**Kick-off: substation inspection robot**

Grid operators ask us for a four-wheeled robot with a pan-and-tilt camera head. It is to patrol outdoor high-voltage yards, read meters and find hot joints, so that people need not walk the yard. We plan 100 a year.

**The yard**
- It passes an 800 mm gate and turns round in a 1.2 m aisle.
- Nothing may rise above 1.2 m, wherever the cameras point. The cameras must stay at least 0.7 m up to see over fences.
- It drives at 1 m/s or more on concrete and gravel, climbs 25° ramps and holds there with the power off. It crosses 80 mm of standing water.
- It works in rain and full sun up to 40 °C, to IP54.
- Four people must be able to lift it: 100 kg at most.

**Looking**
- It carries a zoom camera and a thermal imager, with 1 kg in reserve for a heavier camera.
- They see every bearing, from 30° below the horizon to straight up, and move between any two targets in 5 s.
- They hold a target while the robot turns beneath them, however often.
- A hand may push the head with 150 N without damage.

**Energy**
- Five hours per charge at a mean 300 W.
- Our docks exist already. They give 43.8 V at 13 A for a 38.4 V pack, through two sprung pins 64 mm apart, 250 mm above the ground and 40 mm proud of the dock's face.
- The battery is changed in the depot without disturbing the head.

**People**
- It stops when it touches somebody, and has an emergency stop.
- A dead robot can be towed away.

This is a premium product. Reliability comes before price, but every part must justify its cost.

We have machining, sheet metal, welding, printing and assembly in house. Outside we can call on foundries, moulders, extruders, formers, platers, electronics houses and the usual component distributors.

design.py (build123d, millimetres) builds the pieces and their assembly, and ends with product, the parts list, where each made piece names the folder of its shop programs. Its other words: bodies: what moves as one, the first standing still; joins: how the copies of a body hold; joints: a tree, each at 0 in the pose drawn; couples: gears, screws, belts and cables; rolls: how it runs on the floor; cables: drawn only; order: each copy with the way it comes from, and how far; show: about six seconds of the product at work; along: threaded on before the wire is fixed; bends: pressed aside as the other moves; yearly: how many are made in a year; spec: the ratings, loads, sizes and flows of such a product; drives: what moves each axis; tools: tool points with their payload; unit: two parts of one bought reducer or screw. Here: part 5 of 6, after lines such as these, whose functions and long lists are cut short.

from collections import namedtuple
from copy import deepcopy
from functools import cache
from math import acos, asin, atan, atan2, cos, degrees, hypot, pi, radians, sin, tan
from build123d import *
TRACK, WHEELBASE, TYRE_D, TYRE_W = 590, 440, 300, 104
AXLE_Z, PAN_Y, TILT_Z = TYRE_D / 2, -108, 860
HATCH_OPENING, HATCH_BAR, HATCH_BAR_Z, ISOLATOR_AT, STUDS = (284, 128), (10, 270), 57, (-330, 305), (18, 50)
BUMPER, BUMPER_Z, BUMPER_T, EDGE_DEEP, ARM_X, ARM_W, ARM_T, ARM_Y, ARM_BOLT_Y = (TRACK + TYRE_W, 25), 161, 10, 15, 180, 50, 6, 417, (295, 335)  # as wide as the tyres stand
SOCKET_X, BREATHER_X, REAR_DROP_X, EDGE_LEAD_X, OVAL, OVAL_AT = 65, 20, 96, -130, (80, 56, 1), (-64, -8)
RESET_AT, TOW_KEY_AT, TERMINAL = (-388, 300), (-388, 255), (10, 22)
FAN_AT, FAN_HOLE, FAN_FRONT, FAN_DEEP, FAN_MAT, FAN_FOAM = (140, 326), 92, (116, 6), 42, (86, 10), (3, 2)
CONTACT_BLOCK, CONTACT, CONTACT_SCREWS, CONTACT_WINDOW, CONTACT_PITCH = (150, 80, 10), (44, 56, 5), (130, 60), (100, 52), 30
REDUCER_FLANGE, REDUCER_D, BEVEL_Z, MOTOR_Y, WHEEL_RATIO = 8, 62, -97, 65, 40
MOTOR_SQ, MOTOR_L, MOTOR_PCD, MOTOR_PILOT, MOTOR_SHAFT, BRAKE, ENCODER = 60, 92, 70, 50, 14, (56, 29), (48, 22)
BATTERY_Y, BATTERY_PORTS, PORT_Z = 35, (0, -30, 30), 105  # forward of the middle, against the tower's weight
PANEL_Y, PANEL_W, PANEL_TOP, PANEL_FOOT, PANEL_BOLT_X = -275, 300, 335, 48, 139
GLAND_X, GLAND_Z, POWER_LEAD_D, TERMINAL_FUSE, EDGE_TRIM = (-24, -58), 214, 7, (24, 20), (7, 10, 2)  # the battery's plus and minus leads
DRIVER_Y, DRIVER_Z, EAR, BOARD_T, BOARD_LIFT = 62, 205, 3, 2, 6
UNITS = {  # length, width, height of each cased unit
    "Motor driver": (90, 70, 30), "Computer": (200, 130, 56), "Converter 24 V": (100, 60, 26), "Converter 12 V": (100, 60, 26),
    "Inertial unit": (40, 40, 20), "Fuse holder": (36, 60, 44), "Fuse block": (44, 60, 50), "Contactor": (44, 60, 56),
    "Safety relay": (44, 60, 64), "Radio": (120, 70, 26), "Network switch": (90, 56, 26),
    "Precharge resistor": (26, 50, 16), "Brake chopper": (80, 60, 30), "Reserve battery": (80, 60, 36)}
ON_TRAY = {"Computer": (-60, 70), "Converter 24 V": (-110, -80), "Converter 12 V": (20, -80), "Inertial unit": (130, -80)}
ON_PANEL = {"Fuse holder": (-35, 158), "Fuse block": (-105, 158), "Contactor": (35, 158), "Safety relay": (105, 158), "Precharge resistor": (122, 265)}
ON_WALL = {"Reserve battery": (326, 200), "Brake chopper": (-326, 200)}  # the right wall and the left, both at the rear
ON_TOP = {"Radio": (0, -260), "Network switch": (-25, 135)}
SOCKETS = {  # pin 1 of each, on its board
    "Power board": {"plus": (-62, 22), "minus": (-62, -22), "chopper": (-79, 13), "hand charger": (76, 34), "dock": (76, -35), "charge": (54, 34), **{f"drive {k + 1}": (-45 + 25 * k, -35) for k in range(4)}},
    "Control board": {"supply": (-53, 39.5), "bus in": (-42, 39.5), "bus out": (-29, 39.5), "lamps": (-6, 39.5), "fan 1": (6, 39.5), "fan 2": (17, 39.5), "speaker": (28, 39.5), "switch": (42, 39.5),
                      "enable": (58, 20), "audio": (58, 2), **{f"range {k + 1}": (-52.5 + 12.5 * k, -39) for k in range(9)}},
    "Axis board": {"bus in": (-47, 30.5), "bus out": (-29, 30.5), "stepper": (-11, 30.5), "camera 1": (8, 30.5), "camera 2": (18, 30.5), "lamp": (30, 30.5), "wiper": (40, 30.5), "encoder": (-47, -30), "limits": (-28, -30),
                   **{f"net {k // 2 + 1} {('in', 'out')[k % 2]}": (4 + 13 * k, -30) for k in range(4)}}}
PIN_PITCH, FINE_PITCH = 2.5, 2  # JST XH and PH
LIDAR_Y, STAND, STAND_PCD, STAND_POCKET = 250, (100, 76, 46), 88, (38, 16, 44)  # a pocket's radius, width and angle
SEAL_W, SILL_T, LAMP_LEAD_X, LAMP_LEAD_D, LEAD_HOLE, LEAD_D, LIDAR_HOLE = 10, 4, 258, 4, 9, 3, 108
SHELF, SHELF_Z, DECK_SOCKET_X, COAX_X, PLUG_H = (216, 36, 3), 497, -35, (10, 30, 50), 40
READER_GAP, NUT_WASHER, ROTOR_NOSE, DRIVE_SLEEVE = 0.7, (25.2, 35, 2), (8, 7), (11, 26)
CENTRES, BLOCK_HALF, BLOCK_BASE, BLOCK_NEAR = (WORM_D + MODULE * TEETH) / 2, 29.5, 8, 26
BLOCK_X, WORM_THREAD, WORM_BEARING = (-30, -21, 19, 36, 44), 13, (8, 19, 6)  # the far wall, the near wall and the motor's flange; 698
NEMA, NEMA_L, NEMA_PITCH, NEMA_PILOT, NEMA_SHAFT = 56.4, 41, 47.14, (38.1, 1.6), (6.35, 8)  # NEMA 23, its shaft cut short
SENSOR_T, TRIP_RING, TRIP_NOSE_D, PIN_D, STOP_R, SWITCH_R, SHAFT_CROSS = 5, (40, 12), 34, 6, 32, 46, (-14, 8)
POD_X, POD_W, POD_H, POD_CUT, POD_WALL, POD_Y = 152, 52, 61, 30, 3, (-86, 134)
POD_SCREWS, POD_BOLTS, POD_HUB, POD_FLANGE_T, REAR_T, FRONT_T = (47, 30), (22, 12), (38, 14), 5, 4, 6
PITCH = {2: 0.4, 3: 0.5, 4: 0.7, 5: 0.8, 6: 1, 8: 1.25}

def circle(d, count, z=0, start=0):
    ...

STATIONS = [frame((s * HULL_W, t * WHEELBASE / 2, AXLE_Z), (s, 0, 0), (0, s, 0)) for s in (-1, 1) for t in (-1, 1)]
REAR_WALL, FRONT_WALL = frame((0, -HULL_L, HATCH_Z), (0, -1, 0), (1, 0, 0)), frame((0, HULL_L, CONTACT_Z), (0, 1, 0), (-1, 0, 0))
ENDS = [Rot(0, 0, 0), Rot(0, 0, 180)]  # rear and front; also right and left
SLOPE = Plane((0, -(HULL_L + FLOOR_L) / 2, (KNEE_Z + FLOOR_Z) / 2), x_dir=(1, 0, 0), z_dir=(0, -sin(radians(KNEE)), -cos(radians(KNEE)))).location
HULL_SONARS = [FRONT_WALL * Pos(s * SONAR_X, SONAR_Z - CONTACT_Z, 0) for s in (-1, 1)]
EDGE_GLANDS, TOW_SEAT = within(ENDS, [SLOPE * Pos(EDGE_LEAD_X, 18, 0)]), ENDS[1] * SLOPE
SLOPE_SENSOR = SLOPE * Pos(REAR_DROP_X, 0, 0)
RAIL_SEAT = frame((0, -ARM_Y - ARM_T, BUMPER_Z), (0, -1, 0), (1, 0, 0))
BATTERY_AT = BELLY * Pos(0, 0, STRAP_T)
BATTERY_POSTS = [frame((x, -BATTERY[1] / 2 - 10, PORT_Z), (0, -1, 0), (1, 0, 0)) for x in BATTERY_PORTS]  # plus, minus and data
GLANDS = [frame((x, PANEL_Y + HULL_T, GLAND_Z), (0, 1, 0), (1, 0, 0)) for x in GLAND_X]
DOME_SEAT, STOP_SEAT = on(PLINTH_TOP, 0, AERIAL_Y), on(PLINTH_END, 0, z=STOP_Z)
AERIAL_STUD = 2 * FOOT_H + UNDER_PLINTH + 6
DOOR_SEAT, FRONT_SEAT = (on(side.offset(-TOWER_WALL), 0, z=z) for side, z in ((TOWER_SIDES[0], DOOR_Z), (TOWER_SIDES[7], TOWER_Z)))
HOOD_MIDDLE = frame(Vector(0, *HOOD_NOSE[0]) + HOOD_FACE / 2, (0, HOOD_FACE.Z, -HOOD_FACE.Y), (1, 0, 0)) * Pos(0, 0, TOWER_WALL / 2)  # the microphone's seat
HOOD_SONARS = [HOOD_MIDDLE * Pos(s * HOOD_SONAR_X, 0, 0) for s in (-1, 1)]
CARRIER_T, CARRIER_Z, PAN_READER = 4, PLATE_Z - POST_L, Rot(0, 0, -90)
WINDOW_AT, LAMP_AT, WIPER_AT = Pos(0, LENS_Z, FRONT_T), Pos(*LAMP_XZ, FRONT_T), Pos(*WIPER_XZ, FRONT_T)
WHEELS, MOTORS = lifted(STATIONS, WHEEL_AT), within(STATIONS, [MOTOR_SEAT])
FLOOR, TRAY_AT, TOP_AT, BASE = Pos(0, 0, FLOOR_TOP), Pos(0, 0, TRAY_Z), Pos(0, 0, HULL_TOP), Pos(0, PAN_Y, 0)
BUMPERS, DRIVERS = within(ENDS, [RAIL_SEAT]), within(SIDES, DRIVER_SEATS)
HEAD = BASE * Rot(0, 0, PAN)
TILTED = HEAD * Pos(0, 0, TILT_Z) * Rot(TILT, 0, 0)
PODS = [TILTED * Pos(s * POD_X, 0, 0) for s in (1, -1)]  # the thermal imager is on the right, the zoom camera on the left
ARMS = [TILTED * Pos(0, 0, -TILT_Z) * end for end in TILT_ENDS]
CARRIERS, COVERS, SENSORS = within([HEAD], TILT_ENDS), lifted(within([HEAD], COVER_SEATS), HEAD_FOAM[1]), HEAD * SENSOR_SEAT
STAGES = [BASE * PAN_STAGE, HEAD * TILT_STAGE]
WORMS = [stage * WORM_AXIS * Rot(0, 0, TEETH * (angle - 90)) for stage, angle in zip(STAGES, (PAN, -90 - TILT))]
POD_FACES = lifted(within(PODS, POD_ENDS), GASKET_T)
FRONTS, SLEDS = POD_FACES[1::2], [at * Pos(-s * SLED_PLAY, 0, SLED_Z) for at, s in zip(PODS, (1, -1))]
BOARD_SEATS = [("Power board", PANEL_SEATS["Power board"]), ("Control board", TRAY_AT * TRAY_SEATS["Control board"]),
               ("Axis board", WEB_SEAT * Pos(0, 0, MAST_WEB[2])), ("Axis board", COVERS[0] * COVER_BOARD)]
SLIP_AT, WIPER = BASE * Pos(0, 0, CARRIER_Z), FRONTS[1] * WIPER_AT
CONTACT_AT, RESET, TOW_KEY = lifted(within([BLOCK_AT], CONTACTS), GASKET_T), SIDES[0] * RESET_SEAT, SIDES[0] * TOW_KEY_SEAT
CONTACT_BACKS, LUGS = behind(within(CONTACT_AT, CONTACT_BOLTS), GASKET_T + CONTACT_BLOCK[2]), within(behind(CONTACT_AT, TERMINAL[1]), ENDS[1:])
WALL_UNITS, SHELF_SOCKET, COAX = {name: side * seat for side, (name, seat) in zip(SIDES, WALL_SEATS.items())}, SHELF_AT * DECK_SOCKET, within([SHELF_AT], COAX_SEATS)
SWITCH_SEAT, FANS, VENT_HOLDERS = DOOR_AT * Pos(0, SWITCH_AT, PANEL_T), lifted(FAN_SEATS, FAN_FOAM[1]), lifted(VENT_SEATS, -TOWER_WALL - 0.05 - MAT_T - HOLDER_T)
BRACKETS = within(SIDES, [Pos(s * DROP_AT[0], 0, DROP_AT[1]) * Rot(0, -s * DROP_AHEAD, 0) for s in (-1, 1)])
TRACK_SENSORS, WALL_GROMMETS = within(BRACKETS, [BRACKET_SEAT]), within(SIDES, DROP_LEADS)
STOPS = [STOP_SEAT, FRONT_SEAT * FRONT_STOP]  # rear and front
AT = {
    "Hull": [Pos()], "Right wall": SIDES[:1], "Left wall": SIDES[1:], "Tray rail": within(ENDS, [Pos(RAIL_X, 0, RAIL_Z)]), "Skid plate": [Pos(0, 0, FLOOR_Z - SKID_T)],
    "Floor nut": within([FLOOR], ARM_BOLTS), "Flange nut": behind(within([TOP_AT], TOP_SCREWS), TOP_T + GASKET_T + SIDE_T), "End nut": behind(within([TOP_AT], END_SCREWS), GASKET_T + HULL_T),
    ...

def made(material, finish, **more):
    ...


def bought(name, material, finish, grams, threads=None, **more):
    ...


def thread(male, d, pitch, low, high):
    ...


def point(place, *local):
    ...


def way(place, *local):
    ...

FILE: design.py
def threads_of(holes):
    return [{"male": False, "d": h.d, "pitch": PITCH[h.d], "from": point(h.place), "to": point(h.place, 0, 0, -h.depth)} for h in holes]


def names(*pieces, share=(0, 1)):
    """The copies of these pieces; share (k, n) takes the k-th of n equal runs of each."""
    k, n = share
    return [f"{p}-{i + 1}" for p in pieces for i in range(k * len(AT[p]) // n, (k + 1) * len(AT[p]) // n)]


def place_of(copy):
    piece, _, number = copy.rpartition("-")
    return AT[piece][int(number) - 1]


def put(*pieces, share=(0, 1), come=(0, 0, 1), travel=40, then=None):
    """Steps that bring the copies in along their own axis, after a first move "then" if given. Several pieces are one bought unit."""
    steps = {}
    for unit in zip(*[names(p, share=share) for p in pieces]):
        along = way(place_of(unit[0]), *come)
        steps.setdefault((*along, unit if len(unit) > 1 else 0), []).extend(unit)
    return [{"put": copies, **({"path": [[v * travel for v in key[:3]], then]} if then else {"from": key[:3], "travel": travel})} for key, copies in steps.items()]


def each(*pieces, **how):
    return [step for p in pieces for step in put(p, **how)]


def group(name, steps, along, travel, then=None):
    """What is built on the bench and then fitted as one."""
    return [{"group": name, "steps": steps}, {"put": ["@" + name], **({"path": [[v * travel for v in along], then]} if then else {"from": along, "travel": travel})}]


def joined(kind, pieces, others):
    """Joins each copy of a piece to its share of another's copies."""
    first, second = (names(p) if isinstance(p, str) else p for p in (pieces, others))
    return [[copy, second[k * len(second) // len(first)], kind] for k, copy in enumerate(first)]


ABOVE, BELOW, RADIAL, LIFT = (0, 0, 1), (0, 0, -1), (1, 0, 0), [0, 0, 420]
CORNERS = ["left rear", "left front", "right rear", "right front"]


def bearing(name, share, come):
    return put(name + " outer", name + " inner", share=share, come=come, travel=80)


def hub_steps(k):
    one, inner, outer = (k, 4), (2 * k, 8), (2 * k + 1, 8)
    steps = (put("Bearing housing", share=one) + bearing("Axle bearing", outer, ABOVE) + put("Axle seal", share=one, come=BELOW) + put("Axle spacer", share=one, come=BELOW, travel=60)
             + bearing("Axle bearing", inner, BELOW) + put("Axle", share=one, travel=120) + put("Axle clip", share=one, come=BELOW, travel=50)
             + put("Axle key", share=one, come=RADIAL, travel=50) + put("Housing seal", share=one, come=BELOW))
    return group(CORNERS[k] + " hub", steps, way(STATIONS[k]), 90)


def wheel_steps(k):
    one = (k, 4)
    steps = put("Rim", share=one) + put("Valve", share=one, travel=7, then=[v * 80 for v in way(STATIONS[k])]) + each("Tyre", share=one, come=BELOW, travel=110) + each("Rim ring", "Rim screw", share=one)
    return group(CORNERS[k] + " wheel", steps, way(STATIONS[k]), 110)


def bumper_steps(k):
    steps = put("Bumper rail", share=(k, 2)) + put("Bumper arm", share=(k, 2), come=(0, 1, 0), travel=30) + each("Bumper screw", "Safety edge", share=(k, 2))
    return group(("rear", "front")[k] + " bumper", steps, BELOW, 90)


def board_steps(k):
    piece, share = BOARD_SEATS[k][0], (k - 2, 2) if k > 1 else (0, 1)
    return put("Board spacer", share=(k, 4)) + put(piece, share=share) + put("Board screw", share=(k, 4))


def worm_steps(k, then):
    """The worm's block is built on the bench, and is brought into mesh from the side."""
    one = (k, 2)
    worm = put("Worm", share=one) + bearing("Far bearing", one, BELOW) + bearing("Near bearing", one, ABOVE)
    coupling = put("Worm coupling", share=one) + put("Worm set screw", share=one, travel=20)
    steps = (put("Worm block", share=one) + group(f"worm {k + 1}", worm, way(WORMS[k]), 90) + each("Worm shim", "Worm clip", share=one) + group(f"coupling {k + 1}", coupling, way(WORMS[k]), 40)
             + put("Stepper", "Stepper rotor", share=one) + put("Stepper screw", share=one, travel=60))
    return group(("pan drive", "tilt drive")[k], steps, way(STAGES[k], 0, 1, 0), 5.8, then)


def pod_steps(k):
    one, ahead = (k, 2), way(PODS[k], 0, 1, 0)
    lens = put(("Germanium window", "Glass window")[k])
    extras = each("Lamp seal", "Lamp", "Lamp nut", "Wiper stop") + put("Wiper motor", "Wiper shaft", come=BELOW) + each("Wiper seal", "Wiper nut") + put("Wiper arm", "Wiper spring", "Wiper blade") if k else []
    sled = put("Sled", share=one) + put(("Thermal camera", "Zoom camera")[k]) + put("Camera screw", share=one)
    return (put("Pod key", share=one, come=RADIAL, travel=120) + each("Pod flange", "Pod clip", share=one) + put(("Right pod", "Left pod")[k], come=(1 - 2 * k, 0, 0)) + put("Pod screw", share=one, travel=130) + put("Pod plug", share=one)
            + group(f"sled {k + 1}", sled, ahead, 260) + each("Sled screw", "Pod gasket", share=one) + group(f"pod front {k + 1}", put(("Thermal front", "Camera front")[k]) + lens + extras, ahead, 70)
            + group(f"pod cover {k + 1}", each("Pod cover", "Desiccant", share=one), way(POD_FACES[2 * k]), 40) + each("Rear screw", "Front screw", "Shade spacer", share=one) + put(("Right shade", "Left shade")[k], come=(0, 1, 1), travel=60) + put("Shade screw", share=one))


def carrier_steps(k):
    one = (k, 2)
    carrier = put("Tilt carrier", share=one) + each("Tilt seal", "Carrier O-ring", share=one, come=BELOW) + put("Tilt shim", share=one, come=BELOW)
    return bearing("Tilt bearing", one, ABOVE) + group(f"tilt carrier {k + 1}", carrier, way(CARRIERS[k]), 60) + put("Carrier screw", share=one)


def cover_steps(k):
    steps = put("Head cover", share=(k, 2)) + ([] if k else board_steps(3)) + each("Type plate", "Type plate screw", share=(k, 2))
    return each("Head gasket", "Cover spacer", share=(k, 2)) + group(f"head cover {k + 1}", steps, way(COVERS[k]), 120) + put("Cover screw", share=(k, 2))


AHEAD, SECOND = way(HEAD, 0, 1, 0), (1, 2)
HEAD_STEPS = (
    put("Head frame") + put("Spindle", come=BELOW) + put("Spindle screw", travel=110)
    + group("sensor plate", put("Sensor plate") + put("Stop pin") + put("Limit switch", "Limit lever") + put("Limit screw") + each("Encoder reader", "Reader screw", share=SECOND), AHEAD, 170) + put("Sensor screw")
    + group("trip ring", each("Trip ring", "Trip pin"), way(SENSORS), 45, [v * 160 for v in AHEAD])
    + put("Encoder ring", share=SECOND, travel=20, then=[v * 160 for v in AHEAD])
    + group("tilt clutch", each("Worm wheel", "Clutch cheek", "Disc spring", share=SECOND) + put("Tilt nut", come=BELOW), way(ARMS[1], *BELOW), 30, [v * 160 for v in AHEAD])
    + group("tilt shaft", put("Tilt shaft") + put("Wheel key", share=SECOND, come=RADIAL), way(ARMS[1]), 230) + put("Trip set screw", travel=140)
    + carrier_steps(0) + carrier_steps(1) + worm_steps(1, [v * 160 for v in AHEAD]) + each("Block seal", "Tilt block screw", travel=60))
FIRST = (0, 2)
PAN_STEPS = (
    put("Pan plate") + put("Tower gasket", come=BELOW)
    + group("neck", put("Neck") + bearing("Pan bearing", FIRST, BELOW) + put("Bearing spacer") + bearing("Pan bearing", SECOND, ABOVE) + each("Pan seal", "Neck O-ring", come=BELOW), ABOVE, 40) + each("Neck washer", "Neck screw", travel=50)
    + group("head", HEAD_STEPS, ABOVE, 130) + put("Pan spacer", come=BELOW, travel=80) + put("Wheel key", share=FIRST, come=RADIAL, travel=140)
    + group("pan clutch", each("Worm wheel", "Clutch cheek", share=FIRST), BELOW, 70) + put("Disc spring", share=FIRST) + put("Encoder ring", share=FIRST, come=BELOW) + each("Nut washer", "Lock nut", come=BELOW)
    + worm_steps(0, [0, 0, -90]) + put("Pan block screw", travel=75) + put("Standoff", come=BELOW)
    + group("slip ring", put("Slip ring plate") + put("Slip ring", "Slip ring rotor", come=BELOW) + each("Slip ring screw", "Drive sleeve") + each("Encoder reader", "Reader screw", share=FIRST), BELOW, 50) + put("Standoff screw"))
TOP_STEPS = (
    put("Top plate") + put("Top rib", come=(0, 1, 0)) + group("mast", each("Mast foot", "Mast leg", "Mast bar") + put("Mast web", come=BELOW) + put("Socket shelf", come=(0, 1, 0), travel=20, then=[300, 0, 0]), ABOVE, 30) + put("Mast bolt", travel=340) + put("Mast nut")
    + put("Board spacer", share=(2, 4), travel=160) + put("Axis board", share=FIRST, travel=160) + put("Board screw", share=(2, 4), travel=160)
    + put("Mast grommet", travel=20, then=[200, 0, 0]) + each("Deck socket", "Deck socket nut", "Coax coupler", "Coax nut") + each("Top grommet", "Air grommet", "Deck seal", "Lidar stand", "Stand screw", *ON_TOP, "Top unit screw"))
TOWER_STEPS = (
    put("Tower") + put("Door frame", come=BELOW, travel=30, then=[0, 0, -260]) + put("Tower front") + put("Tower base", come=BELOW) + put("Sensor hood", come=(0, 1, 0), travel=60) + put("Hood cheek", come=(1, 0, 0), travel=90)
    + put("Right fairing", come=(1, 0, 0), travel=170) + put("Left fairing", come=(-1, 0, 0), travel=170) + put("Speaker", come=BELOW, travel=80, then=[0, 0, 220])
    + [step for k in range(2) for step in group(f"vent {k + 1}", each("Vent holder", "Vent filter", share=(k, 2)), way(VENT_HOLDERS[k], *BELOW), 60, [0, 0, 160])]
    + each("Sonar seal", "Sonar", share=SECOND) + put("Sonar nut", share=SECOND, travel=90, then=[0, 0, 120])
    + each("Microphone seal", "Microphone") + put("Microphone nut", travel=90, then=[0, 0, 120])
    + put("Stop button seal", share=SECOND) + put("Stop button", "Stop head", share=SECOND, travel=60) + put("Stop nut", share=SECOND, travel=90, then=[0, 0, 250]))
DECK_STEPS = (
    put("Deck") + group("sill", each("Deck sill", "Sill grommet"), BELOW, 160) + each("Upper lens", "Middle lens", "Lower lens")
    + put("Status lamp", come=BELOW, travel=30, then=[0, 0, -120]) + put("Aerial foot", share=FIRST) + each("Aerial seal", "Aerial", travel=90) + put("Aerial foot", share=SECOND, travel=220) + put("Aerial nut", travel=200)
    + put("Stop button seal", share=FIRST) + each("Dome base seal", "Lidar grommet") + put("Stop button", "Stop head", share=FIRST, travel=60) + put("Stop nut", share=FIRST, travel=40, then=[0, 0, -200]) + put("Dome base", "Dome") + put("Dome nut", travel=220)
    + group("tower", TOWER_STEPS, ABOVE, 30) + put("Tower screw", travel=240))
POST_ORDER = [*names("Side post")[:3], "Front post-1", *names("Side post")[3:], "Front post-2"]
POST_STEPS = [step for k, post in enumerate(POST_ORDER) for step in group(f"post {k + 1}", [{"put": [post], "from": ABOVE, "travel": 40}, *put("Post insert", share=(k, 8))], ABOVE, 40)]
CONTACT_STEPS = each("Contact block", "Contact pad", "Charge contact", "Contact screw", "Contact washer", "Contact nut") + put("Terminal post", come=BELOW) + each("Contact lug", "Lug washer", "Lug screw")
BATTERY_STEPS = (
    each("Belly cover", "Belly gasket", "Battery tray") + put("Drain valve", come=BELOW) + each("Battery", "Terminal fuse")
    + [step for k in range(2) for step in group(f"strap {k + 1}", put("Battery strap", share=(k, 2)) + put("Battery pad", share=(k, 2), come=BELOW), ABOVE, 200)] + put("Strap screw") + put("Strap nut", travel=200))
ORDER = (
    put("Hull") + each("End nut", "Belly nut") + each("Right wall", "Left wall", come=(0, 1, 0)) + put("Corner block", come=(0, 1, 0)) + put("Tray rail", travel=130)
    + put("Axle channel", travel=10, then=LIFT) + put("Drop bracket", come=(0, 1, 0), travel=60)
    + put("Floor nut", travel=320) + put("Flange nut", travel=30) + put("Wall nut", travel=50, then=LIFT) + put("Skid plate", come=BELOW) + bumper_steps(0) + bumper_steps(1) + put("Arm bolt")
    + each("Contact gasket", "Contact spacer") + group("contacts", CONTACT_STEPS, way(FRONT_WALL), 50) + put("Block screw")
    + each("Sonar seal", "Sonar", share=FIRST) + put("Sonar nut", share=FIRST, travel=50, then=LIFT) + each("Charge socket seal", "Charge socket", "Breather seal", "Breather", "Grommet", "Main switch seal")
    + put("Main switch", "Main knob", travel=60) + each("Drop sensor seal", "Drop sensor", "Tow eye", "Oval plate", "Reset button seal", "Reset button", "Tow switch seal", "Tow switch")
    + each("Socket nut", "Breather nut", "Isolator nut", "Drop sensor nut", "Tow washer", "Tow nut", travel=55, then=LIFT) + put("Switch nut", travel=110, then=[0, 200, 420])
    + each("Wall grommet", "Track sensor") + [step for k in range(4) for step in put("Track sensor nut", share=(k, 4), travel=28, then=[v * 70 for v in way(BRACKETS[k], 0, 1, 0)])]
    + put("Filter fan", "Fan mat", "Fan gasket", travel=60)
    + [step for k in range(4) for step in hub_steps(k)] + put("Reducer case", "Reducer output", "Reducer input", come=BELOW, travel=45, then=LIFT) + put("Housing screw", travel=110)
    + put("Wheel motor", "Wheel stator", "Wheel rotor", "Wheel brake", "Wheel encoder", travel=230) + put("Motor screw", travel=200)
    + each("Motor driver", "Driver screw", *ON_WALL, "Wall unit screw", travel=50, then=LIFT)
    + group("power panel", each("Power panel", "Cable gland", "Gland nut", "Edge trim", *ON_PANEL, "Panel unit screw") + board_steps(0), ABOVE, 320) + put("Floor screw") + put("Foot nut", travel=320) + put("Buffer", travel=130)
    + group("electronics", each("Electronics tray", *ON_TRAY, "Tray unit screw") + board_steps(1), ABOVE, 110) + put("Tray screw", travel=110)
    + each("Top gasket", "Top spacer") + group("top", TOP_STEPS, ABOVE, 40) + put("Top screw") + POST_STEPS + put("Deck screw", travel=90) + group("deck", DECK_STEPS, ABOVE, 500)
    + put("Lidar base", "Lidar window") + put("Lidar screw", travel=70) + group("pan and tilt", PAN_STEPS, ABOVE, 250) + put("Plate screw", travel=220)
    + cover_steps(0) + cover_steps(1) + pod_steps(0) + pod_steps(1) + put("Deck plug", travel=20, then=[0, -150, 0])
    + group("battery", BATTERY_STEPS, BELOW, 200) + put("Belly screw")
    + each("Door gasket", "Door spacer") + group("door", put("Door") + put("Door bar", come=(-1, 0, 0)) + put("Power switch", "Switch bezel"), way(DOOR_SEAT), 40) + each("Door screw", "Hatch gasket", "Hatch spacer")
    + group("hatch", put("Hatch") + put("Hatch bar", come=(-1, 0, 0)), way(REAR_WALL), 40) + put("Hatch screw")
    + [step for k in range(4) for step in wheel_steps(k)] + each("Wheel washer", "Wheel bolt", travel=60))

WHEEL_PIECES = ("Rim", "Tyre", "Valve", "Rim ring", "Rim screw", "Wheel washer", "Wheel bolt", "Axle", "Axle spacer", "Axle clip", "Axle key", "Axle bearing inner", "Reducer output")
WORM_PIECES = ("Worm", "Worm coupling", "Worm set screw", "Far bearing inner", "Near bearing inner", "Stepper rotor")
GEAR_PIECES = ("Worm wheel", "Wheel key", "Clutch cheek", "Disc spring", "Encoder ring")
BODIES = {
    "chassis": ["Hull-1"],
    **{f"{c} wheel": names(*WHEEL_PIECES, share=(k, 4)) for k, c in enumerate(CORNERS)}, **{f"{c} rotor": names("Wheel rotor", "Reducer input", share=(k, 4)) for k, c in enumerate(CORNERS)},
    "head": names("Spindle", "Spindle screw", "Pan spacer", "Bearing spacer", "Nut washer", "Lock nut", "Pan bearing inner", "Slip ring rotor", "Drive sleeve",
                  "Head frame", "Head gasket", "Cover spacer", "Head cover", "Cover screw", "Type plate", "Type plate screw", "Tilt carrier",
                  "Carrier screw", "Carrier O-ring", "Tilt seal", "Tilt bearing outer", "Tilt shim", "Sensor plate", "Sensor screw", "Stop pin", "Limit switch", "Limit lever", "Limit screw", "Tilt block screw", "Block seal")
    + names(*GEAR_PIECES, share=FIRST) + names("Worm block", "Far bearing outer", "Near bearing outer", "Worm shim", "Worm clip", "Stepper", "Stepper screw", "Encoder reader", "Reader screw", "Axis board", share=SECOND) + names("Board spacer", "Board screw", share=(3, 4)),
    "pods": names("Tilt shaft", "Tilt nut", "Tilt bearing inner", "Trip ring", "Trip pin", "Trip set screw", "Pod flange", "Pod key", "Pod clip", "Right pod", "Left pod", "Pod screw", "Pod plug", "Pod gasket", "Pod cover", "Thermal front",
                  "Camera front", "Rear screw", "Front screw", "Germanium window", "Glass window", "Lamp", "Lamp seal", "Lamp nut", "Wiper motor", "Wiper nut", "Wiper stop", "Sled screw", "Sled", "Thermal camera", "Zoom camera", "Camera screw", "Right shade", "Left shade",
                  "Shade spacer", "Shade screw", "Wiper seal", "Desiccant") + names(*GEAR_PIECES, share=SECOND),
    "pan worm": names(*WORM_PIECES, share=FIRST), "tilt worm": names(*WORM_PIECES, share=SECOND), "wiper": names("Wiper shaft", "Wiper arm", "Wiper spring", "Wiper blade")}
WALLS = names("Right wall", "Left wall")
# Screws are A2 and go in with a medium thread adhesive, which also seals their through holes and locks the clutches' nuts; it isn't listed as a join
# A worm wheel has no key, on purpose: its disc spring pinches it between two keyed cheeks, up to the torque at which it slips
# The spindle's and the pods' flanges lie on a film of sealant that isn't drawn
JOINS = (
    joined("weld", WALLS, "Hull") + joined("weld", "Tray rail", WALLS) + joined("weld", "Top rib", "Top plate") + joined("weld", "Mast leg", "Mast foot") + joined("weld", "Mast leg", "Mast bar") + joined("weld", ["Mast leg-2", "Mast leg-4"], "Mast web")  # TIG
    + joined("weld", "Axle channel", WALLS[::-1]) + joined("weld", "Axle channel", "Hull") + joined("weld", "Drop bracket", WALLS)
    + joined("press", "Wall grommet", WALLS) + joined("snap", "Filter fan", "Hull") + joined("clamp", "Edge trim", "Power panel") + joined("press", "Air grommet", "Top plate")
    + joined("glue", "Deck sill", "Deck") + joined("press", "Sill grommet", "Deck sill") + joined("glue", "Door gasket", "Door frame") + joined("glue", "Door bar", "Door") + joined("glue", "Head gasket", "Head frame")
    + joined("weld", "Corner block", WALLS) + joined("weld", ["Mast leg-1", "Mast leg-3"], "Socket shelf")
    + joined("press", "End nut", "Hull") + joined("press", "Belly nut", "Hull") + joined("press", "Drain valve", "Belly cover") + joined("glue", "Belly gasket", "Belly cover") + joined("glue", "Oval plate", "Hull")
    + joined("press", "Floor nut", "Hull") + joined("press", "Wall nut", "Hull") + joined("press", "Flange nut", WALLS[::-1]) + joined("press", "Grommet", "Hull") + joined("glue", "Safety edge", "Bumper rail")
    + joined("press", "Axle bearing outer", "Bearing housing") + joined("press", "Axle bearing inner", "Axle") + joined("press", "Axle seal", "Bearing housing") + joined("snap", "Axle clip", "Axle")
    + joined("press", "Tyre", "Rim") + joined("press", "Valve", "Rim") + joined("press", "Reducer input", "Wheel rotor")
    + joined("press", "Top grommet", "Top plate") + joined("press", "Mast grommet", "Mast foot") + joined("glue", "Deck seal", "Top plate") + joined("glue", "Vent holder", "Tower")
    + joined("glue", "Side post", "Deck") + joined("glue", "Front post", "Deck") + joined("press", "Post insert", POST_ORDER)  # the deck is gauged to the mast's top while its gap-filling glue sets
    + [j for p in ("Upper lens", "Middle lens", "Lower lens", "Status lamp") for j in joined("glue", p, "Deck")]
    + [j for p in ("Tower front", "Tower base", "Door frame") for j in joined("weld", p, "Tower")] + joined("weld", "Sensor hood", "Tower front") + joined("weld", "Hood cheek", "Sensor hood")  # TIG, dressed flush
    + [j for p in ("Tower", "Tower front") for j in joined("glue", names("Right fairing", "Left fairing"), p)] + joined("glue", "Tower gasket", "Pan plate") + joined("glue", "Speaker", "Tower") + joined("snap", "Power switch", "Door")
    + joined("press", "Pan bearing outer", "Neck") + joined("press", "Pan bearing inner", "Spindle") + joined("press", "Pan seal", "Neck") + joined("press", "Drive sleeve", "Spindle") + joined("press", "Drive sleeve", "Slip ring rotor")
    + joined("snap", "Worm clip", "Worm block") + joined("press", "Far bearing inner", "Worm") + joined("press", "Near bearing inner", "Worm")
    + joined("press", "Tilt bearing inner", "Tilt shaft") + joined("press", "Tilt seal", "Tilt carrier") + joined("glue", ["Encoder ring-2"], "Tilt shaft")
    + joined("press", "Stop pin", "Sensor plate") + joined("press", "Trip pin", "Trip ring") + joined("snap", "Pod clip", "Tilt shaft") + joined("press", "Pod plug", ["Right pod-1", "Left pod-1"])
    + joined("glue", "Germanium window", "Thermal front") + joined("glue", "Glass window", "Camera front") + joined("press", "Wiper arm", "Wiper shaft") + joined("press", "Wiper stop", "Camera front") + joined("glue", "Desiccant", "Pod cover")
    + joined("glue", "Hatch bar", "Hatch") + joined("glue", "Hatch gasket", "Hull") + joined("glue", "Battery pad", "Battery strap") + joined("press", "Lidar grommet", "Deck")
    + joined("glue", names("Contact gasket", "Top gasket"), "Hull")
    + joined("glue", names("Tower base", "Right fairing", "Left fairing") + names("Aerial foot", share=FIRST), "Deck")  # bedded in sealant
    + joined("glue", "Pod flange", "Tilt shaft"))  # a retaining compound that can be undone takes up the key's play and closes its slot


def hinge(name, base, moves, place, axis=None, **more):
    return {"name": name, "type": "hinge", "on": base, "moves": moves, "at": point(place), "axis": axis or way(place), **more}


# ======== Cables
def cable(d, colour, *route):
    """Straight runs between the corners of a route, with bends of three diameters and more. A name says which body carries the corners after it."""
    body, stops, through = "chassis", [], []
    for item in route:
        if isinstance(item, str):
            body = item
        else:
            stops.append((body, Vector(item)))
    runs = [b - a for (_, a), (_, b) in zip(stops, stops[1:])]
    for k, (body, at) in enumerate(stops):
        before, after = runs[max(k - 1, 0)], runs[min(k, len(runs) - 1)]
        room = min(before.length * (0.95 if k == 1 else 0.48), after.length * (0.95 if k == len(runs) - 1 else 0.48))
        back = min(3.4 * d * tan(radians(before.get_angle(after) / 2)), room)
        for run, step in ((before, -back), (after, back)) if back > 0.1 else ((after, 0),):
            through.append([body, [round(v, 2) for v in at + run.normalized() * step], [round(v, 4) for v in run.normalized()]])
    return {"d": d, "finish": colour + " rubber", "through": through}


def at(place, *points):
    return [(place * Pos(p)).position for p in points]


def port(unit, k, lead, copy=0, aside=0):
    """The k-th socket of a cased unit, and a corner in front of it."""
    length, width, high = UNITS[unit]
    return at(AT[unit][copy], *[((k - 1.5) * length / 5 + aside, width / 2 + out, high / 2) for out in (-2, lead)])


def plug(board, socket, lead, copy=0, aside=0):
    x, y = SOCKETS[board][socket]
    return at(AT[board][copy], *[(x + aside, y, BOARD_T + out) for out in (6, lead)])


def level(corner, x=None, y=None, z=None):
    """The next corner, with some coordinates changed."""
    return Vector(*[old if new is None else new for old, new in zip(corner, (x, y, z))])


def link(d, colour, start, via, end):
    """From one socket to another: via lists the moves, each as the coordinates that change."""
    route = list(start)
    for move in via:
        route.append(level(route[-1], **move) if isinstance(move, dict) else Vector(move))
    return cable(d, colour, *route, *end[::-1])


def twin(lead, pitch=PIN_PITCH):
    """The same way for two single wires, side by side at the pitch of their socket."""
    def beside(shift):
        *stops, (body, (x, y, z), along) = lead["through"]
        return [[b, [round(v + shift, 2) for v in p], a] for b, p, a in stops] + [[body, [x + shift, y, z], along]]

    return [{"d": 1.4, "finish": colour + " rubber", "through": beside(s * pitch / 2)} for colour, s in (("red", -1), ("black", 1))]


def tail(place, deep, lead):
    """The lead that leaves the back of a round fitting."""
    return at(place, (0, 0, -deep), (0, 0, -deep - lead))

def drive_cables(k):
    s, t = (1 if v > 0 else -1 for v in tuple(STATIONS[k].position)[:2])
    socket = lambda n, lead, aside=0: driver(s, t, n, lead, aside)
    side = lambda r, z: at(Pos(MOTORS[k].position), (s * r, 0, z))
    lane, row, brake, encoder = s * (169 if t > 0 else 175), -332 - 9 * (t > 0), MOTOR_L + 15, MOTOR_L + BRAKE[1] + 11
    supply = plug("Power board", f"drive {(2, 1, 3, 4)[k]}", PANEL_Y - BOARD_LIFT - BOARD_T - row)
    return [link(6, "orange", socket(0, 21), [{"x": s * 170, "y": t * 158}, {"y": t * WHEELBASE / 2}], side(MOTOR_SQ / 2, 46)),
            link(3, "grey", socket(1, 29, 3), [{"y": t * 156, "x": s * 198}, {"z": AXLE_Z + MOTOR_Y + brake}, {"x": s * 172}, {"y": t * WHEELBASE / 2}], side(BRAKE[0] / 2, brake)),
            link(4, "green", socket(1, 33, -3), [{"y": t * 162, "x": s * 193}, {"z": AXLE_Z + MOTOR_Y + encoder}, {"x": s * 164}, {"y": t * WHEELBASE / 2}], side(ENCODER[0] / 2, encoder)),
            link(5, "red", socket(2, 41), [{"x": lane, "y": t * 53 - 45}, {"y": -290}, {"y": row, "z": supply[1].Z}], supply)]


def driver(s, t, k, lead, aside=0):
    """A socket of the drive on side s at end t, counted from that end."""
    copy = next(n for n, p in enumerate(DRIVERS) if p.position.X * s > 0 and p.position.Y * t > 0)
    return port("Motor driver", k if s * t > 0 else 3 - k, lead, copy, aside)


def pod_cables(k):
    """From the head's board, in a slack loop, into the tilt shaft and out to a camera; their plugs pass the cross hole."""
    s, hole, rear = 1 - 2 * k, -SHAFT_CROSS[k], (18, 8)[k]

    def way_in(u, v):
        return ["pods", *at(TILTED, (hole + u, -36, v), (hole + u, u * s - 1, v), (s * (POD_X - 14), u * s - 1, v))]

    def to_camera(x, z):
        return at(PODS[k], (-s * 14, -32 - x, z - 8), (s * (10 + x), -32 - x, z), (s * (10 + x), rear, z))

    cables = [cable(3, "blue", "head", *plug("Axis board", f"net {k + 1} out", 20, 1), *at(HEAD, (hole - 8, -52, 812)), *way_in(-1.6, 1.6), *to_camera(0, 22)),
              cable(2, "red", "head", *plug("Axis board", f"camera {k + 1}", 20, 1), *at(HEAD, (hole + 12, -55, 850), (hole + 8, -54, 822)), *way_in(1.6, 1.6), *to_camera(8, 12))]
    for n, (socket, end, deep) in enumerate([("lamp", FRONTS[1] * LAMP_AT, 24), ("wiper", WIPER, FRONT_T + 42)] * k):
        u, supply = 3.2 * n - 1.6, plug("Axis board", socket, 22, 1)
        cables.append(cable(2, "yellow", "head", *supply, *at(HEAD, (hole - 6, -53, 850), (hole - 3, -50, 824)), *way_in(u, -1.6), *at(PODS[k], (8 + u, -20, -6), (8 + u, -20, -40)), *tail(end, deep, 40)[::-1]))
    return cables


def up_the_mast(d, colour, start, via, x, y, top, end):
    return link(d, colour, start, [*via, {"x": x, "y": PAN_Y + y}, {"z": top}], end)


def stud(k, lead):
    return at(AT["Main switch"][0], *[((k - 0.5) * STUDS[0], 0, -STUDS[1] - out) for out in (0, lead)])


def battery(k, lead, low):
    """A battery post, and the hanging loop that lets the battery come down with its leads on."""
    end = 0 if k else TERMINAL_FUSE[1]
    return at(BATTERY_AT * BATTERY_POSTS[k], (0, 0, end), (0, 0, end + lead), (0, low - PORT_Z, end + lead), (0, low - PORT_Z, end + lead + 50))


def through_gland(k, lead):
    return [{"z": GLAND_Z, "x": GLAND_X[k]}, *at(GLANDS[k], (0, 0, -lead))]


def to_range(k, start, via):
    return link(LEAD_D, "grey", start, via, plug(CONTROL, f"range {k}", 48, aside=PIN_PITCH))


def track_lead(k):
    """From a corner's sensor through the wall's grommet."""
    s, t = (1 if v > 0 else -1 for v in tuple(BRACKETS[k].position)[:2])
    return to_range(4 + k, tail(TRACK_SENSORS[k], 26, 7), [*at(WALL_GROMMETS[k], (0, 0, 16), (0, 0, -40 - 6 * (s > 0))), {"x": 70 + 6 * k, "y": t * 280}, {"x": 109 + 12.5 * k, "y": 23 + 110 * t, "z": 372}])


def pole(k, z, lead):
    """The k-th of eight leads on the deck plug's top or under its socket."""
    return at(SHELF_SOCKET * circle(14, 8)[k], (0, 0, z), (0, 0, z + lead))


def to_deck_plug(k, d, colour, start, via):
    return link(d, colour, start, [*via, {"z": SHELF_Z + 70}], pole(k, PLUG_H, 70 - SHELF[2] - PLUG_H))


def down_the_mast(d, colour, start, turn, via, end):
    """From under the shelf through the mast's grommet, in which the leads lie in a ring."""
    x, y, _ = (BASE * Rot(0, 0, turn) * Pos(20, 0, 0)).position
    return link(d, colour, start, [{"x": x, "y": y, "z": 430}, *via], end)


# Rails                                                   What they feed, and through which cable; one that is drawn without a black twin has two cores or more
# 38.4 V, battery, 80 A peak, 60 A fuse on its post       through the panel's glands, a 40 A fuse behind the hatch and the isolator: contactor, and by ring lugs the power board's M5 terminals of 85 A
#                                                         (red and black, 7: 10 mm2); fuse block, 10 A to each converter and 20 A for charging (red, 5: 2 x 2.5 mm2)
#   47 ohm across the contactor                           fills the drives' 3.8 mF at under 1 A in 0.9 s; the relay closes the contactor no sooner than 2 s after power-up
# 38.4 V behind the contactor, four 15 A fuses            four servo drives, 7.7 A rated and 14.6 A peak each (red, 5: 2 x 2.5 mm2 in XT60 plugs); the brake chopper holds this rail under 47 V
#   each drive                                            its motor (orange), spring brake (grey) and encoder (green); CAN from the computer (violet)
# 24 V, converter, 8 A                                    computer, safety relay, reserve battery, the drives' logic and both axis boards' logic (red; rear to front drive in the violet link)
# 24 V, switched by the safety relay, 3 A each            contactor coil; both torque-off channels of all drives; the four brakes, 1.2 A, through the tow switch (yellow, 5); the steppers (violet)
#   axis boards, a 3 A fuse on each rail                  the upper board through the lower one's fuses and the slip ring (violet); DRV8825 with heat sink, 2.1 A peak: stepper (orange);
#                                                         ring encoder (green), tilt limits (grey); from the unswitched rail, 12 V for cameras (red), lamp and wiper (yellow)
# 12 V, converter, 8 A                                    control board, radio, network switch, lidar, inertial unit (red, 3)
#   control board                                         sonars, drop sensors and status lamps (grey); both filter fans (red and black, 1.4); from its 1.3 W amplifier the speaker (red and black, 1.4)
# 43.8 V, dock or hand charger, 13 A                      2.5 mm2 in XT60 plugs, each through a diode, then through the fuse block's 20 A way and the isolator to the battery
# The rocker has two poles (grey, 4). One closes the converters' remote on/off loop (white), and the computer starts on its supply; the control board then holds that loop shut by an optocoupler.
# When the rocker is put off, its other pole tells the board, which has the computer shut down and then lets go: both converters stop, and with them all that they feed. About 1 W remains,
# in the converters' inputs and the precharged bus, which the pack bears for ten weeks. Charging needs no converter.
# Both stop buttons, joined in series in the deck plug, and both safety edges, two channels each (yellow), open the safety relay: the drives lose torque, the brakes lose their supply and close, the contactor drops
# and the head stops on its worms; computer, radio and cameras stay on. A welded contactor shows on its mirror contact and bars the restart.
# The stop buttons are reset by the blue button alone. After a touch of an edge the computer may reset, and mute that edge for 3 s to back away (grey); it also asks the relay for the brakes to park.
# The edges' travel is enough for 0.1 m/s: the robot keeps to that in reverse, at the dock and wherever lidar or sonars see something within 1 m.
# The tow switch's key opens the stop circuit and puts the brakes on the reserve battery, which frees them for 30 minutes.
# Ethernet (blue) joins computer, radio, lidar and, through the slip ring and sockets on both axis boards, the cameras. Inertial unit (violet) and microphone (white) report to the computer.
# The aerials and the dome are on coax (black). Every lead of the deck ends in the deck plug or a coax coupler; the lidar's are plugged into its base, and pull out of its stand.
# Two filter fans in the front wall blow 36 m3/h past battery, drives and computer, up through the top plate's air holes and the mast, and out through the mats behind the tower's louvres.
# That carries 12 W/K and the walls 6 W/K: the 110 W that are lost inside warm the air by 6 K, and by 10 K in full sun.
CONTROL, PAN_BOARD, SLIP_END, ROTOR_END = "Control board", "Axis board", CARRIER_Z - CARRIER_T - 38, CARRIER_Z - CARRIER_T + ROTOR_NOSE[1]
CABLES = [
    # supply
    link(POWER_LEAD_D, "red", battery(0, 26, 30), through_gland(0, 32), [port("Fuse holder", 3, 0)[0] - Vector(0, 5, 0)]),
    link(POWER_LEAD_D, "red", port("Fuse holder", 0, 36), [{"y": -382}, {"x": 130}, {"z": 296}], stud(0, 29)),
    link(POWER_LEAD_D, "red", stud(1, 50), [{"y": -394}, {"z": 240}, {"x": 22}], port("Contactor", 0, 52)),
    link(5, "red", port("Contactor", 0, 18, aside=-1), [{"x": -10, "y": -322}, {"x": -66}], port("Fuse block", 3, 18)),
    link(POWER_LEAD_D, "red", port("Contactor", 1, 36), [{"y": -360}, {"z": 302, "x": -20}, {"x": -62, "y": -345}], plug("Power board", "plus", 8)[:1]),
    link(POWER_LEAD_D, "black", battery(1, 46, 30), through_gland(1, 40), plug("Power board", "minus", 29)),
    link(5, "black", plug("Power board", "minus", 22, aside=-4), [{"x": -118, "y": -300}], port("Fuse block", 0, 0)[:1]),
    *[link(3, "red", port("Precharge resistor", 3 * n, 14 + 6 * n), [{"y": -316 - 5 * n}, {"z": 212 - 5 * n}, {"x": 24 + 9 * n}], port("Contactor", n, 12, aside=2)) for n in (0, 1)],
    link(5, "red", plug("Power board", "chopper", 42), [{"x": -190}], port("Brake chopper", 1, 30)[:1]),
    link(5, "red", port("Fuse block", 1, 26), [{"z": 366}, {"y": -28}, {"x": -140}, {"z": 327}], port("Converter 24 V", 0, 0)[:1]),
    link(5, "red", port("Fuse block", 2, 26), [{"z": 374}, {"y": -200, "x": -30}, {"y": -28, "x": -10}, {"z": 327}], port("Converter 12 V", 0, 0)[:1]),
    link(5, "red", port("Fuse block", 3, 44, aside=-2), [{"y": -372}, {"z": 314, "x": 30}, {"x": 54, "y": -350}], plug("Power board", "charge", 8)[:1]),
    link(3, "violet", battery(2, 30, 30), [{"z": 350}, {"y": -30, "x": 66}, {"y": 80}], plug(CONTROL, "bus in", 28, aside=2 * FINE_PITCH)),
    *[link(4, colour, at(lug, (0, 22, 3.2), (0, 31, 3.2)), [{"y": 360, "z": 296}, {"y": -170}, {"y": -230, "z": 348, "x": 60 + n}, {"y": -350}, {"z": 250 - n}, {"x": 76, "y": -325}], [plug("Power board", "dock", 8)[0] + Vector(0, 0, 5 - n)])
      for colour, lug, n in zip(("red", "black"), LUGS, (0, 5))],
    link(5, "red", tail(SLOPE * Pos(SOCKET_X, 0, 0), 16, 18), [{"z": 314, "x": 76}], plug("Power board", "hand charger", 8)[:1]),
    *[c for k in range(4) for c in drive_cables(k)],
    # 24 V and the CAN bus
    link(4, "red", port("Converter 24 V", 1, 30), [{"x": -180}, {"y": 160}, {"z": 342, "x": -150}], port("Computer", 0, 25)),
    link(4, "red", port("Converter 24 V", 2, 14), [{"z": 378}, {"y": -200}, {"x": 60}, {"y": -307, "x": 92}], port("Safety relay", 0, 40)),
    *[link(3, "red", port("Converter 24 V", 3, 12 + 5 * n), [{"z": 358 + 4 * n}, {"y": -162}, {"z": 298}, {"x": s * 168}, {"y": -100, "z": 256}, {"x": s * 190, "y": -60}], driver(s, -1, 3, 16, -3 * s)) for n, s in enumerate((-1, 1))],
    link(3, "red", port("Converter 24 V", 2, 20, aside=4), [{"z": 384}, {"y": -170}, {"x": 170}, {"y": -285}, {"z": 250}], port("Reserve battery", 0, 20)),
    up_the_mast(3, "red", port("Converter 24 V", 1, 18, aside=4), [{"z": 381}], -10, 4, 600, plug(PAN_BOARD, "bus in", 22)),
    link(3, "violet", port("Computer", 3, 14), [{"x": 88}, {"y": 120, "z": 350}], plug(CONTROL, "bus in", 28)),
    *[link(4, "violet", port("Computer", 1 + n, 22 + 8 * n, aside=-8), [{"x": s * 172}, {"z": 297}, {"y": 120}, {"z": 274}, {"y": 35, "x": s * 190}], driver(s, 1, 3, 0)[:1]) for n, s in enumerate((-1, 1))],
    *[link(4, "violet", port("Motor driver", 3, 16, n, 3), [], port("Motor driver", 0, 16, n + 1, -3)) for n in (0, 2)],
    up_the_mast(3, "violet", port("Safety relay", 1, 40, aside=2), [{"z": 384}, {"y": -200}, {"x": 20}], -5, 8, 604, plug(PAN_BOARD, "bus in", 26, aside=2.5)),
    up_the_mast(3, "violet", plug(CONTROL, "bus out", 62), [{"y": -10}, {"x": 30}], 1, 10, 596, plug(PAN_BOARD, "bus in", 18, aside=8)),
    # stop circuit
    link(3, "yellow", port("Contactor", 3, 14), [], port("Safety relay", 1, 14)),
    down_the_mast(4, "yellow", pole(6, -14, -20), 270, [{"z": 376}, {"x": 50, "y": -200}, {"y": -275}, {"x": 110, "z": 340, "y": -312}], port("Safety relay", 2, 60)),
    *[link(3, "yellow", at(end * RAIL_SEAT, (EDGE_LEAD_X, 0, BUMPER_T), (EDGE_LEAD_X, 0, -6)), [*at(gland, (0, 0, 9), (0, 0, -18)), *via], port("Safety relay", 3, lead, aside=aside))
      for end, gland, via, lead, aside in zip(ENDS, EDGE_GLANDS, ([{"z": 205}, {"x": 100}], [{"x": 60, "y": 330, "z": 296}, {"y": -170}, {"x": 72, "y": -235, "z": 344}, {"y": -300}, {"x": 100}, {"z": 236}]), (17, 28), (-1.5, 1.5))],
    link(4, "grey", tail(RESET, 24, 20), [{"y": -345, "z": 235}, {"x": 112}], port("Safety relay", 2, 24, aside=2)),
    link(4, "grey", port("Computer", 3, 24, aside=8), [{"x": 176}, {"z": 364}, {"y": -300}, {"z": 236, "x": 160}], port("Safety relay", 3, 48)),
    link(5, "yellow", port("Safety relay", 1, 32, aside=-2), [{"y": -388}, {"z": 251}], at(TOW_KEY, (-4, 0, -30))),
    link(3, "red", port("Reserve battery", 3, 29), [{"x": 160}, {"y": -388}], at(TOW_KEY, (4, 0, -30))),
    *[link(5, "yellow", at(TOW_KEY, (0, 4 * s, -30), (0, 4 * s, -50)), [*via, {"y": -250, "z": 248}, {"y": -110}, {"x": s * 178, "y": -94, "z": 262}, {"x": s * 190, "y": -71}], driver(s, -1, 1, 0)[:1])
      for s, via in ((-1, [{"x": -162}]), (1, [{"x": 162, "y": -320}]))],
    *[link(5, "yellow", driver(s, -1, 2, 24, 3), [], driver(s, 1, 2, 24, 3)) for s in (-1, 1)],
    # 12 V
    link(3, "red", port("Converter 12 V", 1, 16), [{"x": 54}, {"y": 40, "z": 352}, {"y": 80}], plug(CONTROL, "supply", 30)),
    link(3, "white", plug(CONTROL, "enable", 38), [{"x": 190, "y": 40}, {"y": -16}, {"x": 22, "z": 346}], port("Converter 12 V", 2, 34, aside=-8)),
    link(3, "white", port("Converter 12 V", 0, 12, aside=5), [], port("Converter 24 V", 3, 12, aside=5)),
    link(3, "red", port("Converter 12 V", 3, 12), [], port("Inertial unit", 0, 22)),
    link(3, "red", port("Converter 12 V", 2, 26), [{"z": 384}, {"x": 12, "y": PAN_Y}, {"z": 434}, {"x": 36, "y": -196}], port("Radio", 3, 14)[:1]),
    link(3, "red", port("Converter 12 V", 2, 20, aside=4), [{"z": 378}, {"x": 54}, {"y": 135}, {"z": 413}, {"y": 180}], port("Network switch", 3, 17)),
    link(3, "red", port("Converter 12 V", 2, 32, aside=-4), [{"z": 388}, {"x": 6, "y": 180}, {"z": 335, "y": 215}, {"y": LIDAR_Y}], at(AT["Lidar base"][0], (6, 0, 0))),
    # sensors and signals
    link(3, "violet", port("Inertial unit", 2, 34), [{"x": 192}, {"z": 336, "y": -10}, {"y": 150}, {"z": 342, "x": 60, "y": 172}], port("Computer", 3, 37, aside=-8)),
    link(3, "white", port("Computer", 2, 16), [{"x": 180, "z": 350}, {"y": 64}], plug(CONTROL, "audio", 8)[:1]),
    *[to_range(1 + n, tail(sonar, 26, 36), [{"z": 372, "y": 320}, {"x": 50 + 8 * n, "y": 280}, {"y": 185}, {"x": 72 + 12.5 * n, "y": 120}]) for n, sonar in enumerate(HULL_SONARS)],
    to_range(3, tail(SLOPE_SENSOR, 26, 12), [{"z": 372}, {"x": 97, "y": -260}]), *[track_lead(k) for k in range(4)],
    *[wire for n, fan in enumerate(FANS) for wire in twin(link(2, "grey", tail(fan * Pos(0, 8, 0), FAN_DEEP, 20), [{"x": 150 + 6 * n, "y": 300, "z": 380}, {"y": 160}], plug(CONTROL, f"fan {n + 1}", 58, aside=PIN_PITCH / 2)))],
    *[down_the_mast(3, "grey", pole(n, -14, -20), 45 * n, [{"z": 378}, {"x": 60 + 4 * n, "y": -40}], plug(CONTROL, socket, 56, aside=PIN_PITCH / 2)) for n, socket in ((0, "range 8"), (1, "range 9"), (4, "lamps"))],
    *twin(down_the_mast(3, "grey", pole(3, -14, -20), 135, [{"z": 378}, {"x": 72, "y": -40}], plug(CONTROL, "speaker", 56, aside=FINE_PITCH / 2)), FINE_PITCH),
    down_the_mast(4, "grey", pole(5, -14, -20), 225, [{"z": 378}, {"x": 80, "y": -40}], plug(CONTROL, "switch", 56, aside=1.5 * PIN_PITCH)),
    down_the_mast(3, "white", pole(2, -14, -20), 90, [{"z": 376}, {"x": -50, "y": 100}, {"y": 155}], port("Computer", 2, 20, aside=-8)),
    # the deck's harness
    *[to_deck_plug(n, 3, "grey", tail(sonar, 26, 45), [{"x": 116 * s, "y": -50, "z": 630}, {"y": -100, "z": 590}, {"x": 40 * s - 30, "y": -110}]) for n, (s, sonar) in enumerate(zip((-1, 1), HOOD_SONARS))],
    to_deck_plug(2, 3, "white", tail(HOOD_MIDDLE, 20, 45), [{"y": -20, "z": 640}, {"x": -70, "y": -36}, {"y": -100, "z": 600}, {"x": -45, "y": -108}]),
    *[to_deck_plug(k, LAMP_LEAD_D, "grey", at(lamp, (0, 33, -3), (0, 48, -3)), [{"x": s * LAMP_LEAD_X, "z": 392}, {"z": 420}, {"x": s * 150, "z": 440}, {"x": s * 125, "y": -183}, {"x": s * 62}])
      for k, s, lamp in zip((7, 4), (1, -1), AT["Status lamp"])],
    *twin(to_deck_plug(3, 3, "grey", tail(AT["Speaker"][0], 6, 10), [{"x": -90, "y": -180}, {"x": -62, "y": -176}])),
    to_deck_plug(5, 4, "grey", tail(SWITCH_SEAT, 16, 14), [{"x": -16, "y": -165, "z": 515}, {"x": -44, "y": -160}]),
    to_deck_plug(6, 4, "yellow", tail(STOP_SEAT, 32, 11), [{"x": -22, "y": -345, "z": 425}, {"x": -24, "y": -310, "z": 440}, {"y": -182}]),
    link(4, "yellow", tail(STOPS[1], 32, 15), [{"x": -116}, {"y": -100}], at(SHELF_SOCKET, (0, 0, PLUG_H), (0, 0, PLUG_H + 45))),
    *[link(3, "black", start, [{"x": x, "y": -306, "z": 412}, {"z": 440}, {"y": -184}, {"x": x / 2 + 26, "y": -176, "z": 470}, {"z": 535}], at(seat, (0, 0, 10), (0, 0, 35)))
      for start, x, seat in zip((tail(AT["Aerial"][0], AERIAL_STUD, 16), tail(DOME_SEAT, 16, 22), tail(AT["Aerial"][1], AERIAL_STUD, 16)), (-60, 10, 60), COAX)],
    # network and aerials
    link(5, "blue", port("Computer", 2, 42, aside=8), [{"x": 62}, {"y": 135, "z": 365}, {"z": 420}, {"y": 192}], port("Network switch", 2, 29)),
    link(5, "blue", port("Radio", 0, 24), [{"x": -85, "z": 432}, {"x": -135}, {"y": 0}, {"y": 60, "z": 413}, {"y": 190}], port("Network switch", 0, 27)),
    link(5, "blue", at(AT["Lidar base"][0], (-4, 0, 0), (-4, 0, -106)), [{"y": 200}, {"x": 56, "y": 141, "z": 350}, {"z": 428}, {"y": 186, "x": 30}, {"x": -34, "z": 413}], port("Network switch", 1, 0)[:1]),
    *[link(3, "black", tail(seat, 12, 30), [{"y": -205, "z": 436}, {"z": 413}], port("Radio", 1 + n, 14)) for n, seat in enumerate(COAX[::2])],
    down_the_mast(3, "black", tail(COAX[1], 12, 20), 315, [{"z": 368}, {"x": 142, "y": -36}, {"z": 324}], port("Inertial unit", 3, 24)[:1]),
    *[link(3, "blue", port("Network switch", 1 + n, 12, aside=4), [{"x": -100 - 5 * n}, {"y": 0, "z": 428}, {"x": -30, "y": -30 - 5 * n}, {"x": 4 + 26 * n, "y": -84, "z": 450}], plug(PAN_BOARD, f"net {n + 1} in", 30)) for n in (0, 1)],
    # pan axis
    *[link(3, "blue", plug(PAN_BOARD, f"net {n + 1} out", 50), [{"x": 12 * n - 6, "y": PAN_Y - 4, "z": 582}], at(BASE, (12 * n - 6, -4, SLIP_END))) for n in (0, 1)],
    link(4, "violet", plug(PAN_BOARD, "bus out", 50), [{"x": 0, "z": 596, "y": PAN_Y + 4}], at(BASE, (0, 4, SLIP_END))),
    link(4, "orange", plug(PAN_BOARD, "stepper", 22, aside=4), [{"x": 62, "z": 620}], at(STAGES[0], (BLOCK_X[-1] + 22, CENTRES, -NEMA / 2), (BLOCK_X[-1] + 22, CENTRES, -55))),
    link(3, "green", plug(PAN_BOARD, "encoder", 34, aside=5), [{"z": 600}, {"x": 0, "y": PAN_Y - 55}], at(SLIP_AT * PAN_READER, (40, 0, 14), (55, 0, 14))),
    # head and pods
    cable(3, "violet", "head", *at(HEAD, (0, -2, ROTOR_END), (0, -2, 794), (30, -36, 798), (44, -44, 830)), *plug(PAN_BOARD, "bus in", 28, 1, 5)[::-1]),
    *[cable(3, "blue", "head", *at(HEAD, (1.8 - 3.6 * n, 1, ROTOR_END), (1.8 - 3.6 * n, 1, 800), (1.8 - 12 * n, -36, 804)), *plug(PAN_BOARD, f"net {n + 1} in", 24, 1)[::-1]) for n in (0, 1)],
    cable(4, "orange", "head", *plug(PAN_BOARD, "stepper", 24, 1, 4), *at(HEAD, (0, -45, 900), (-40, 64, 900), (-47, 64, TILT_Z - CENTRES + NEMA / 2))),
    cable(3, "green", "head", *plug(PAN_BOARD, "encoder", 26, 1, 5), *at(HEAD, (54, -30, 802), (56, 0, 802), (56, 0, TILT_Z - 40))),
    *[cable(2, "grey", "head", *plug(PAN_BOARD, "limits", 16, 1, 2.5 * n), *at(HEAD, (40, -56, 830), (40, -52, 855 + 45 * n)), *at(limit, (0, 0, 22), (0, 0, 6.4))) for n, limit in enumerate(AT["Limit switch"])],
    *pod_cables(0), *pod_cables(1),
]

product = {
    "name": "Substation inspection robot",
    "yearly": 100,
    "pieces": {
        "Hull": made("aluminium 5052-H32", "black paint"),
        "Right wall": made("aluminium 5052-H32", "black paint"),
        "Left wall": made("aluminium 5052-H32", "black paint"),
        "Corner block": made("aluminium 5052-H32", "black paint"),
        "Tray rail": made("aluminium 5052-H32", "black paint"),
        "Axle channel": made("aluminium 5052-H32", "black paint"),
        "Drop bracket": made("aluminium 5052-H32", "black paint"),
        "Skid plate": made("aluminium 5052-H32", "aluminium"),
        "Floor nut": {"bought": "CLINCH M6"},
        "Flange nut": {"bought": "CLINCH M5"},
        "End nut": {"bought": "CLINCH M5"},
        "Belly nut": {"bought": "CLINCH M5"},
        "Wall nut": {"bought": "CLINCH M4"},
        "Belly gasket": made("foam", "black foam"),
        "Belly cover": made("aluminium 5052-H32", "aluminium"),
        "Belly screw": {"bought": "ISO7380 M5x12", "finish": "stainless steel"},
        "Drain valve": bought("snap-in duckbill drain valve for a 9 mm hole", "rubber EPDM", "black rubber", 0.5),
        "Oval plate": made("aluminium 5052-H32", "aluminium"),
        "Tow eye": bought("eye bolt DIN 580 M8, A2", "stainless steel 304", "stainless steel", 50, thread(True, 8, 1.25, -13, 0)),
        "Tow washer": bought("large washer ISO 7093 M8, 24 x 2", "stainless steel 304", "stainless steel", 6.3),
        "Tow nut": {"bought": "ISO4032 M8"},
        "Hatch gasket": made("foam", "black foam"),
        "Hatch": made("aluminium 5052-H32", "black paint"),
        "Hatch bar": made("aluminium 6063-T6", "aluminium"),
        "Hatch spacer": bought("aluminium spacer 8 x 4.3 x 2", "aluminium 6061-T6", "black anodised aluminium", 0.2),
        "Hatch screw": {"bought": "ISO7380 M4x10", "finish": "stainless steel"},
        "Bumper arm": made("mild steel S235", "zinc steel"),
        "Bumper rail": made("aluminium 6061-T6", "black paint"),
        "Bumper screw": {"bought": "ISO10642 M5x16", "finish": "stainless steel"},
        "Safety edge": bought("self-adhesive safety edge 25 x 15 x 694, two NC channels", "rubber EPDM", "black rubber", 278),
        "Arm bolt": {"bought": "ISO7380 M6x16", "finish": "stainless steel"},
        "Contact block": made("acetal (POM)", "black plastic"),
        "Charge contact": made("copper", "nickel"),
        "Contact gasket": made("foam", "black foam"),
        "Contact spacer": bought("aluminium spacer 8 x 4.3 x 2", "aluminium 6061-T6", "black anodised aluminium", 0.2),
        "Block screw": {"bought": "ISO7380 M4x20", "finish": "stainless steel"},
        "Contact screw": {"bought": "ISO10642 M5x25", "finish": "stainless steel"},
        "Contact pad": made("rubber EPDM", "black rubber"),
        "Contact washer": bought("large washer ISO 7093 M5, 15 x 1", "stainless steel 304", "stainless steel", 1.2),
        "Contact nut": {"bought": "ISO7040 M5"},
        "Terminal post": bought("brass hexagon standoff M6 x 22, male and female", "brass C360", "nickel", 15, thread(True, 6, 1, 0, CONTACT[2]) + thread(False, 6, 1, -TERMINAL[1], 10 - TERMINAL[1])),
        "Contact lug": bought("crimp ring terminal M6, 1.5 to 2.5 mm2", "copper", "nickel", 3),
        "Lug washer": {"bought": "DIN137 M6"},
        "Lug screw": {"bought": "ISO7380 M6x10", "finish": "stainless steel"},
        "Sonar": bought("ultrasonic range sensor M18, 12 V, 0.25 to 4 m", "PBT-GF30", "black plastic", 25, thread(True, 18, 1, -26, 0)),
        "Sonar nut": bought("panel nut M18x1", "brass C360", "nickel", 8.3, thread(False, 18, 1, 0, 4)),
        "Drop sensor": bought("optical time-of-flight range sensor M18, IP67, 12 V, 0.05 to 1 m, open collector", "PBT-GF30", "black plastic", 25, thread(True, 18, 1, -26, 0)),
        "Drop sensor nut": bought("panel nut M18x1", "brass C360", "nickel", 8.3, thread(False, 18, 1, 0, 4)),
        "Track sensor": bought("optical time-of-flight range sensor M18, IP67, 12 V, 0.05 to 1 m, open collector", "PBT-GF30", "black plastic", 25, thread(True, 18, 1, -26, 0)),
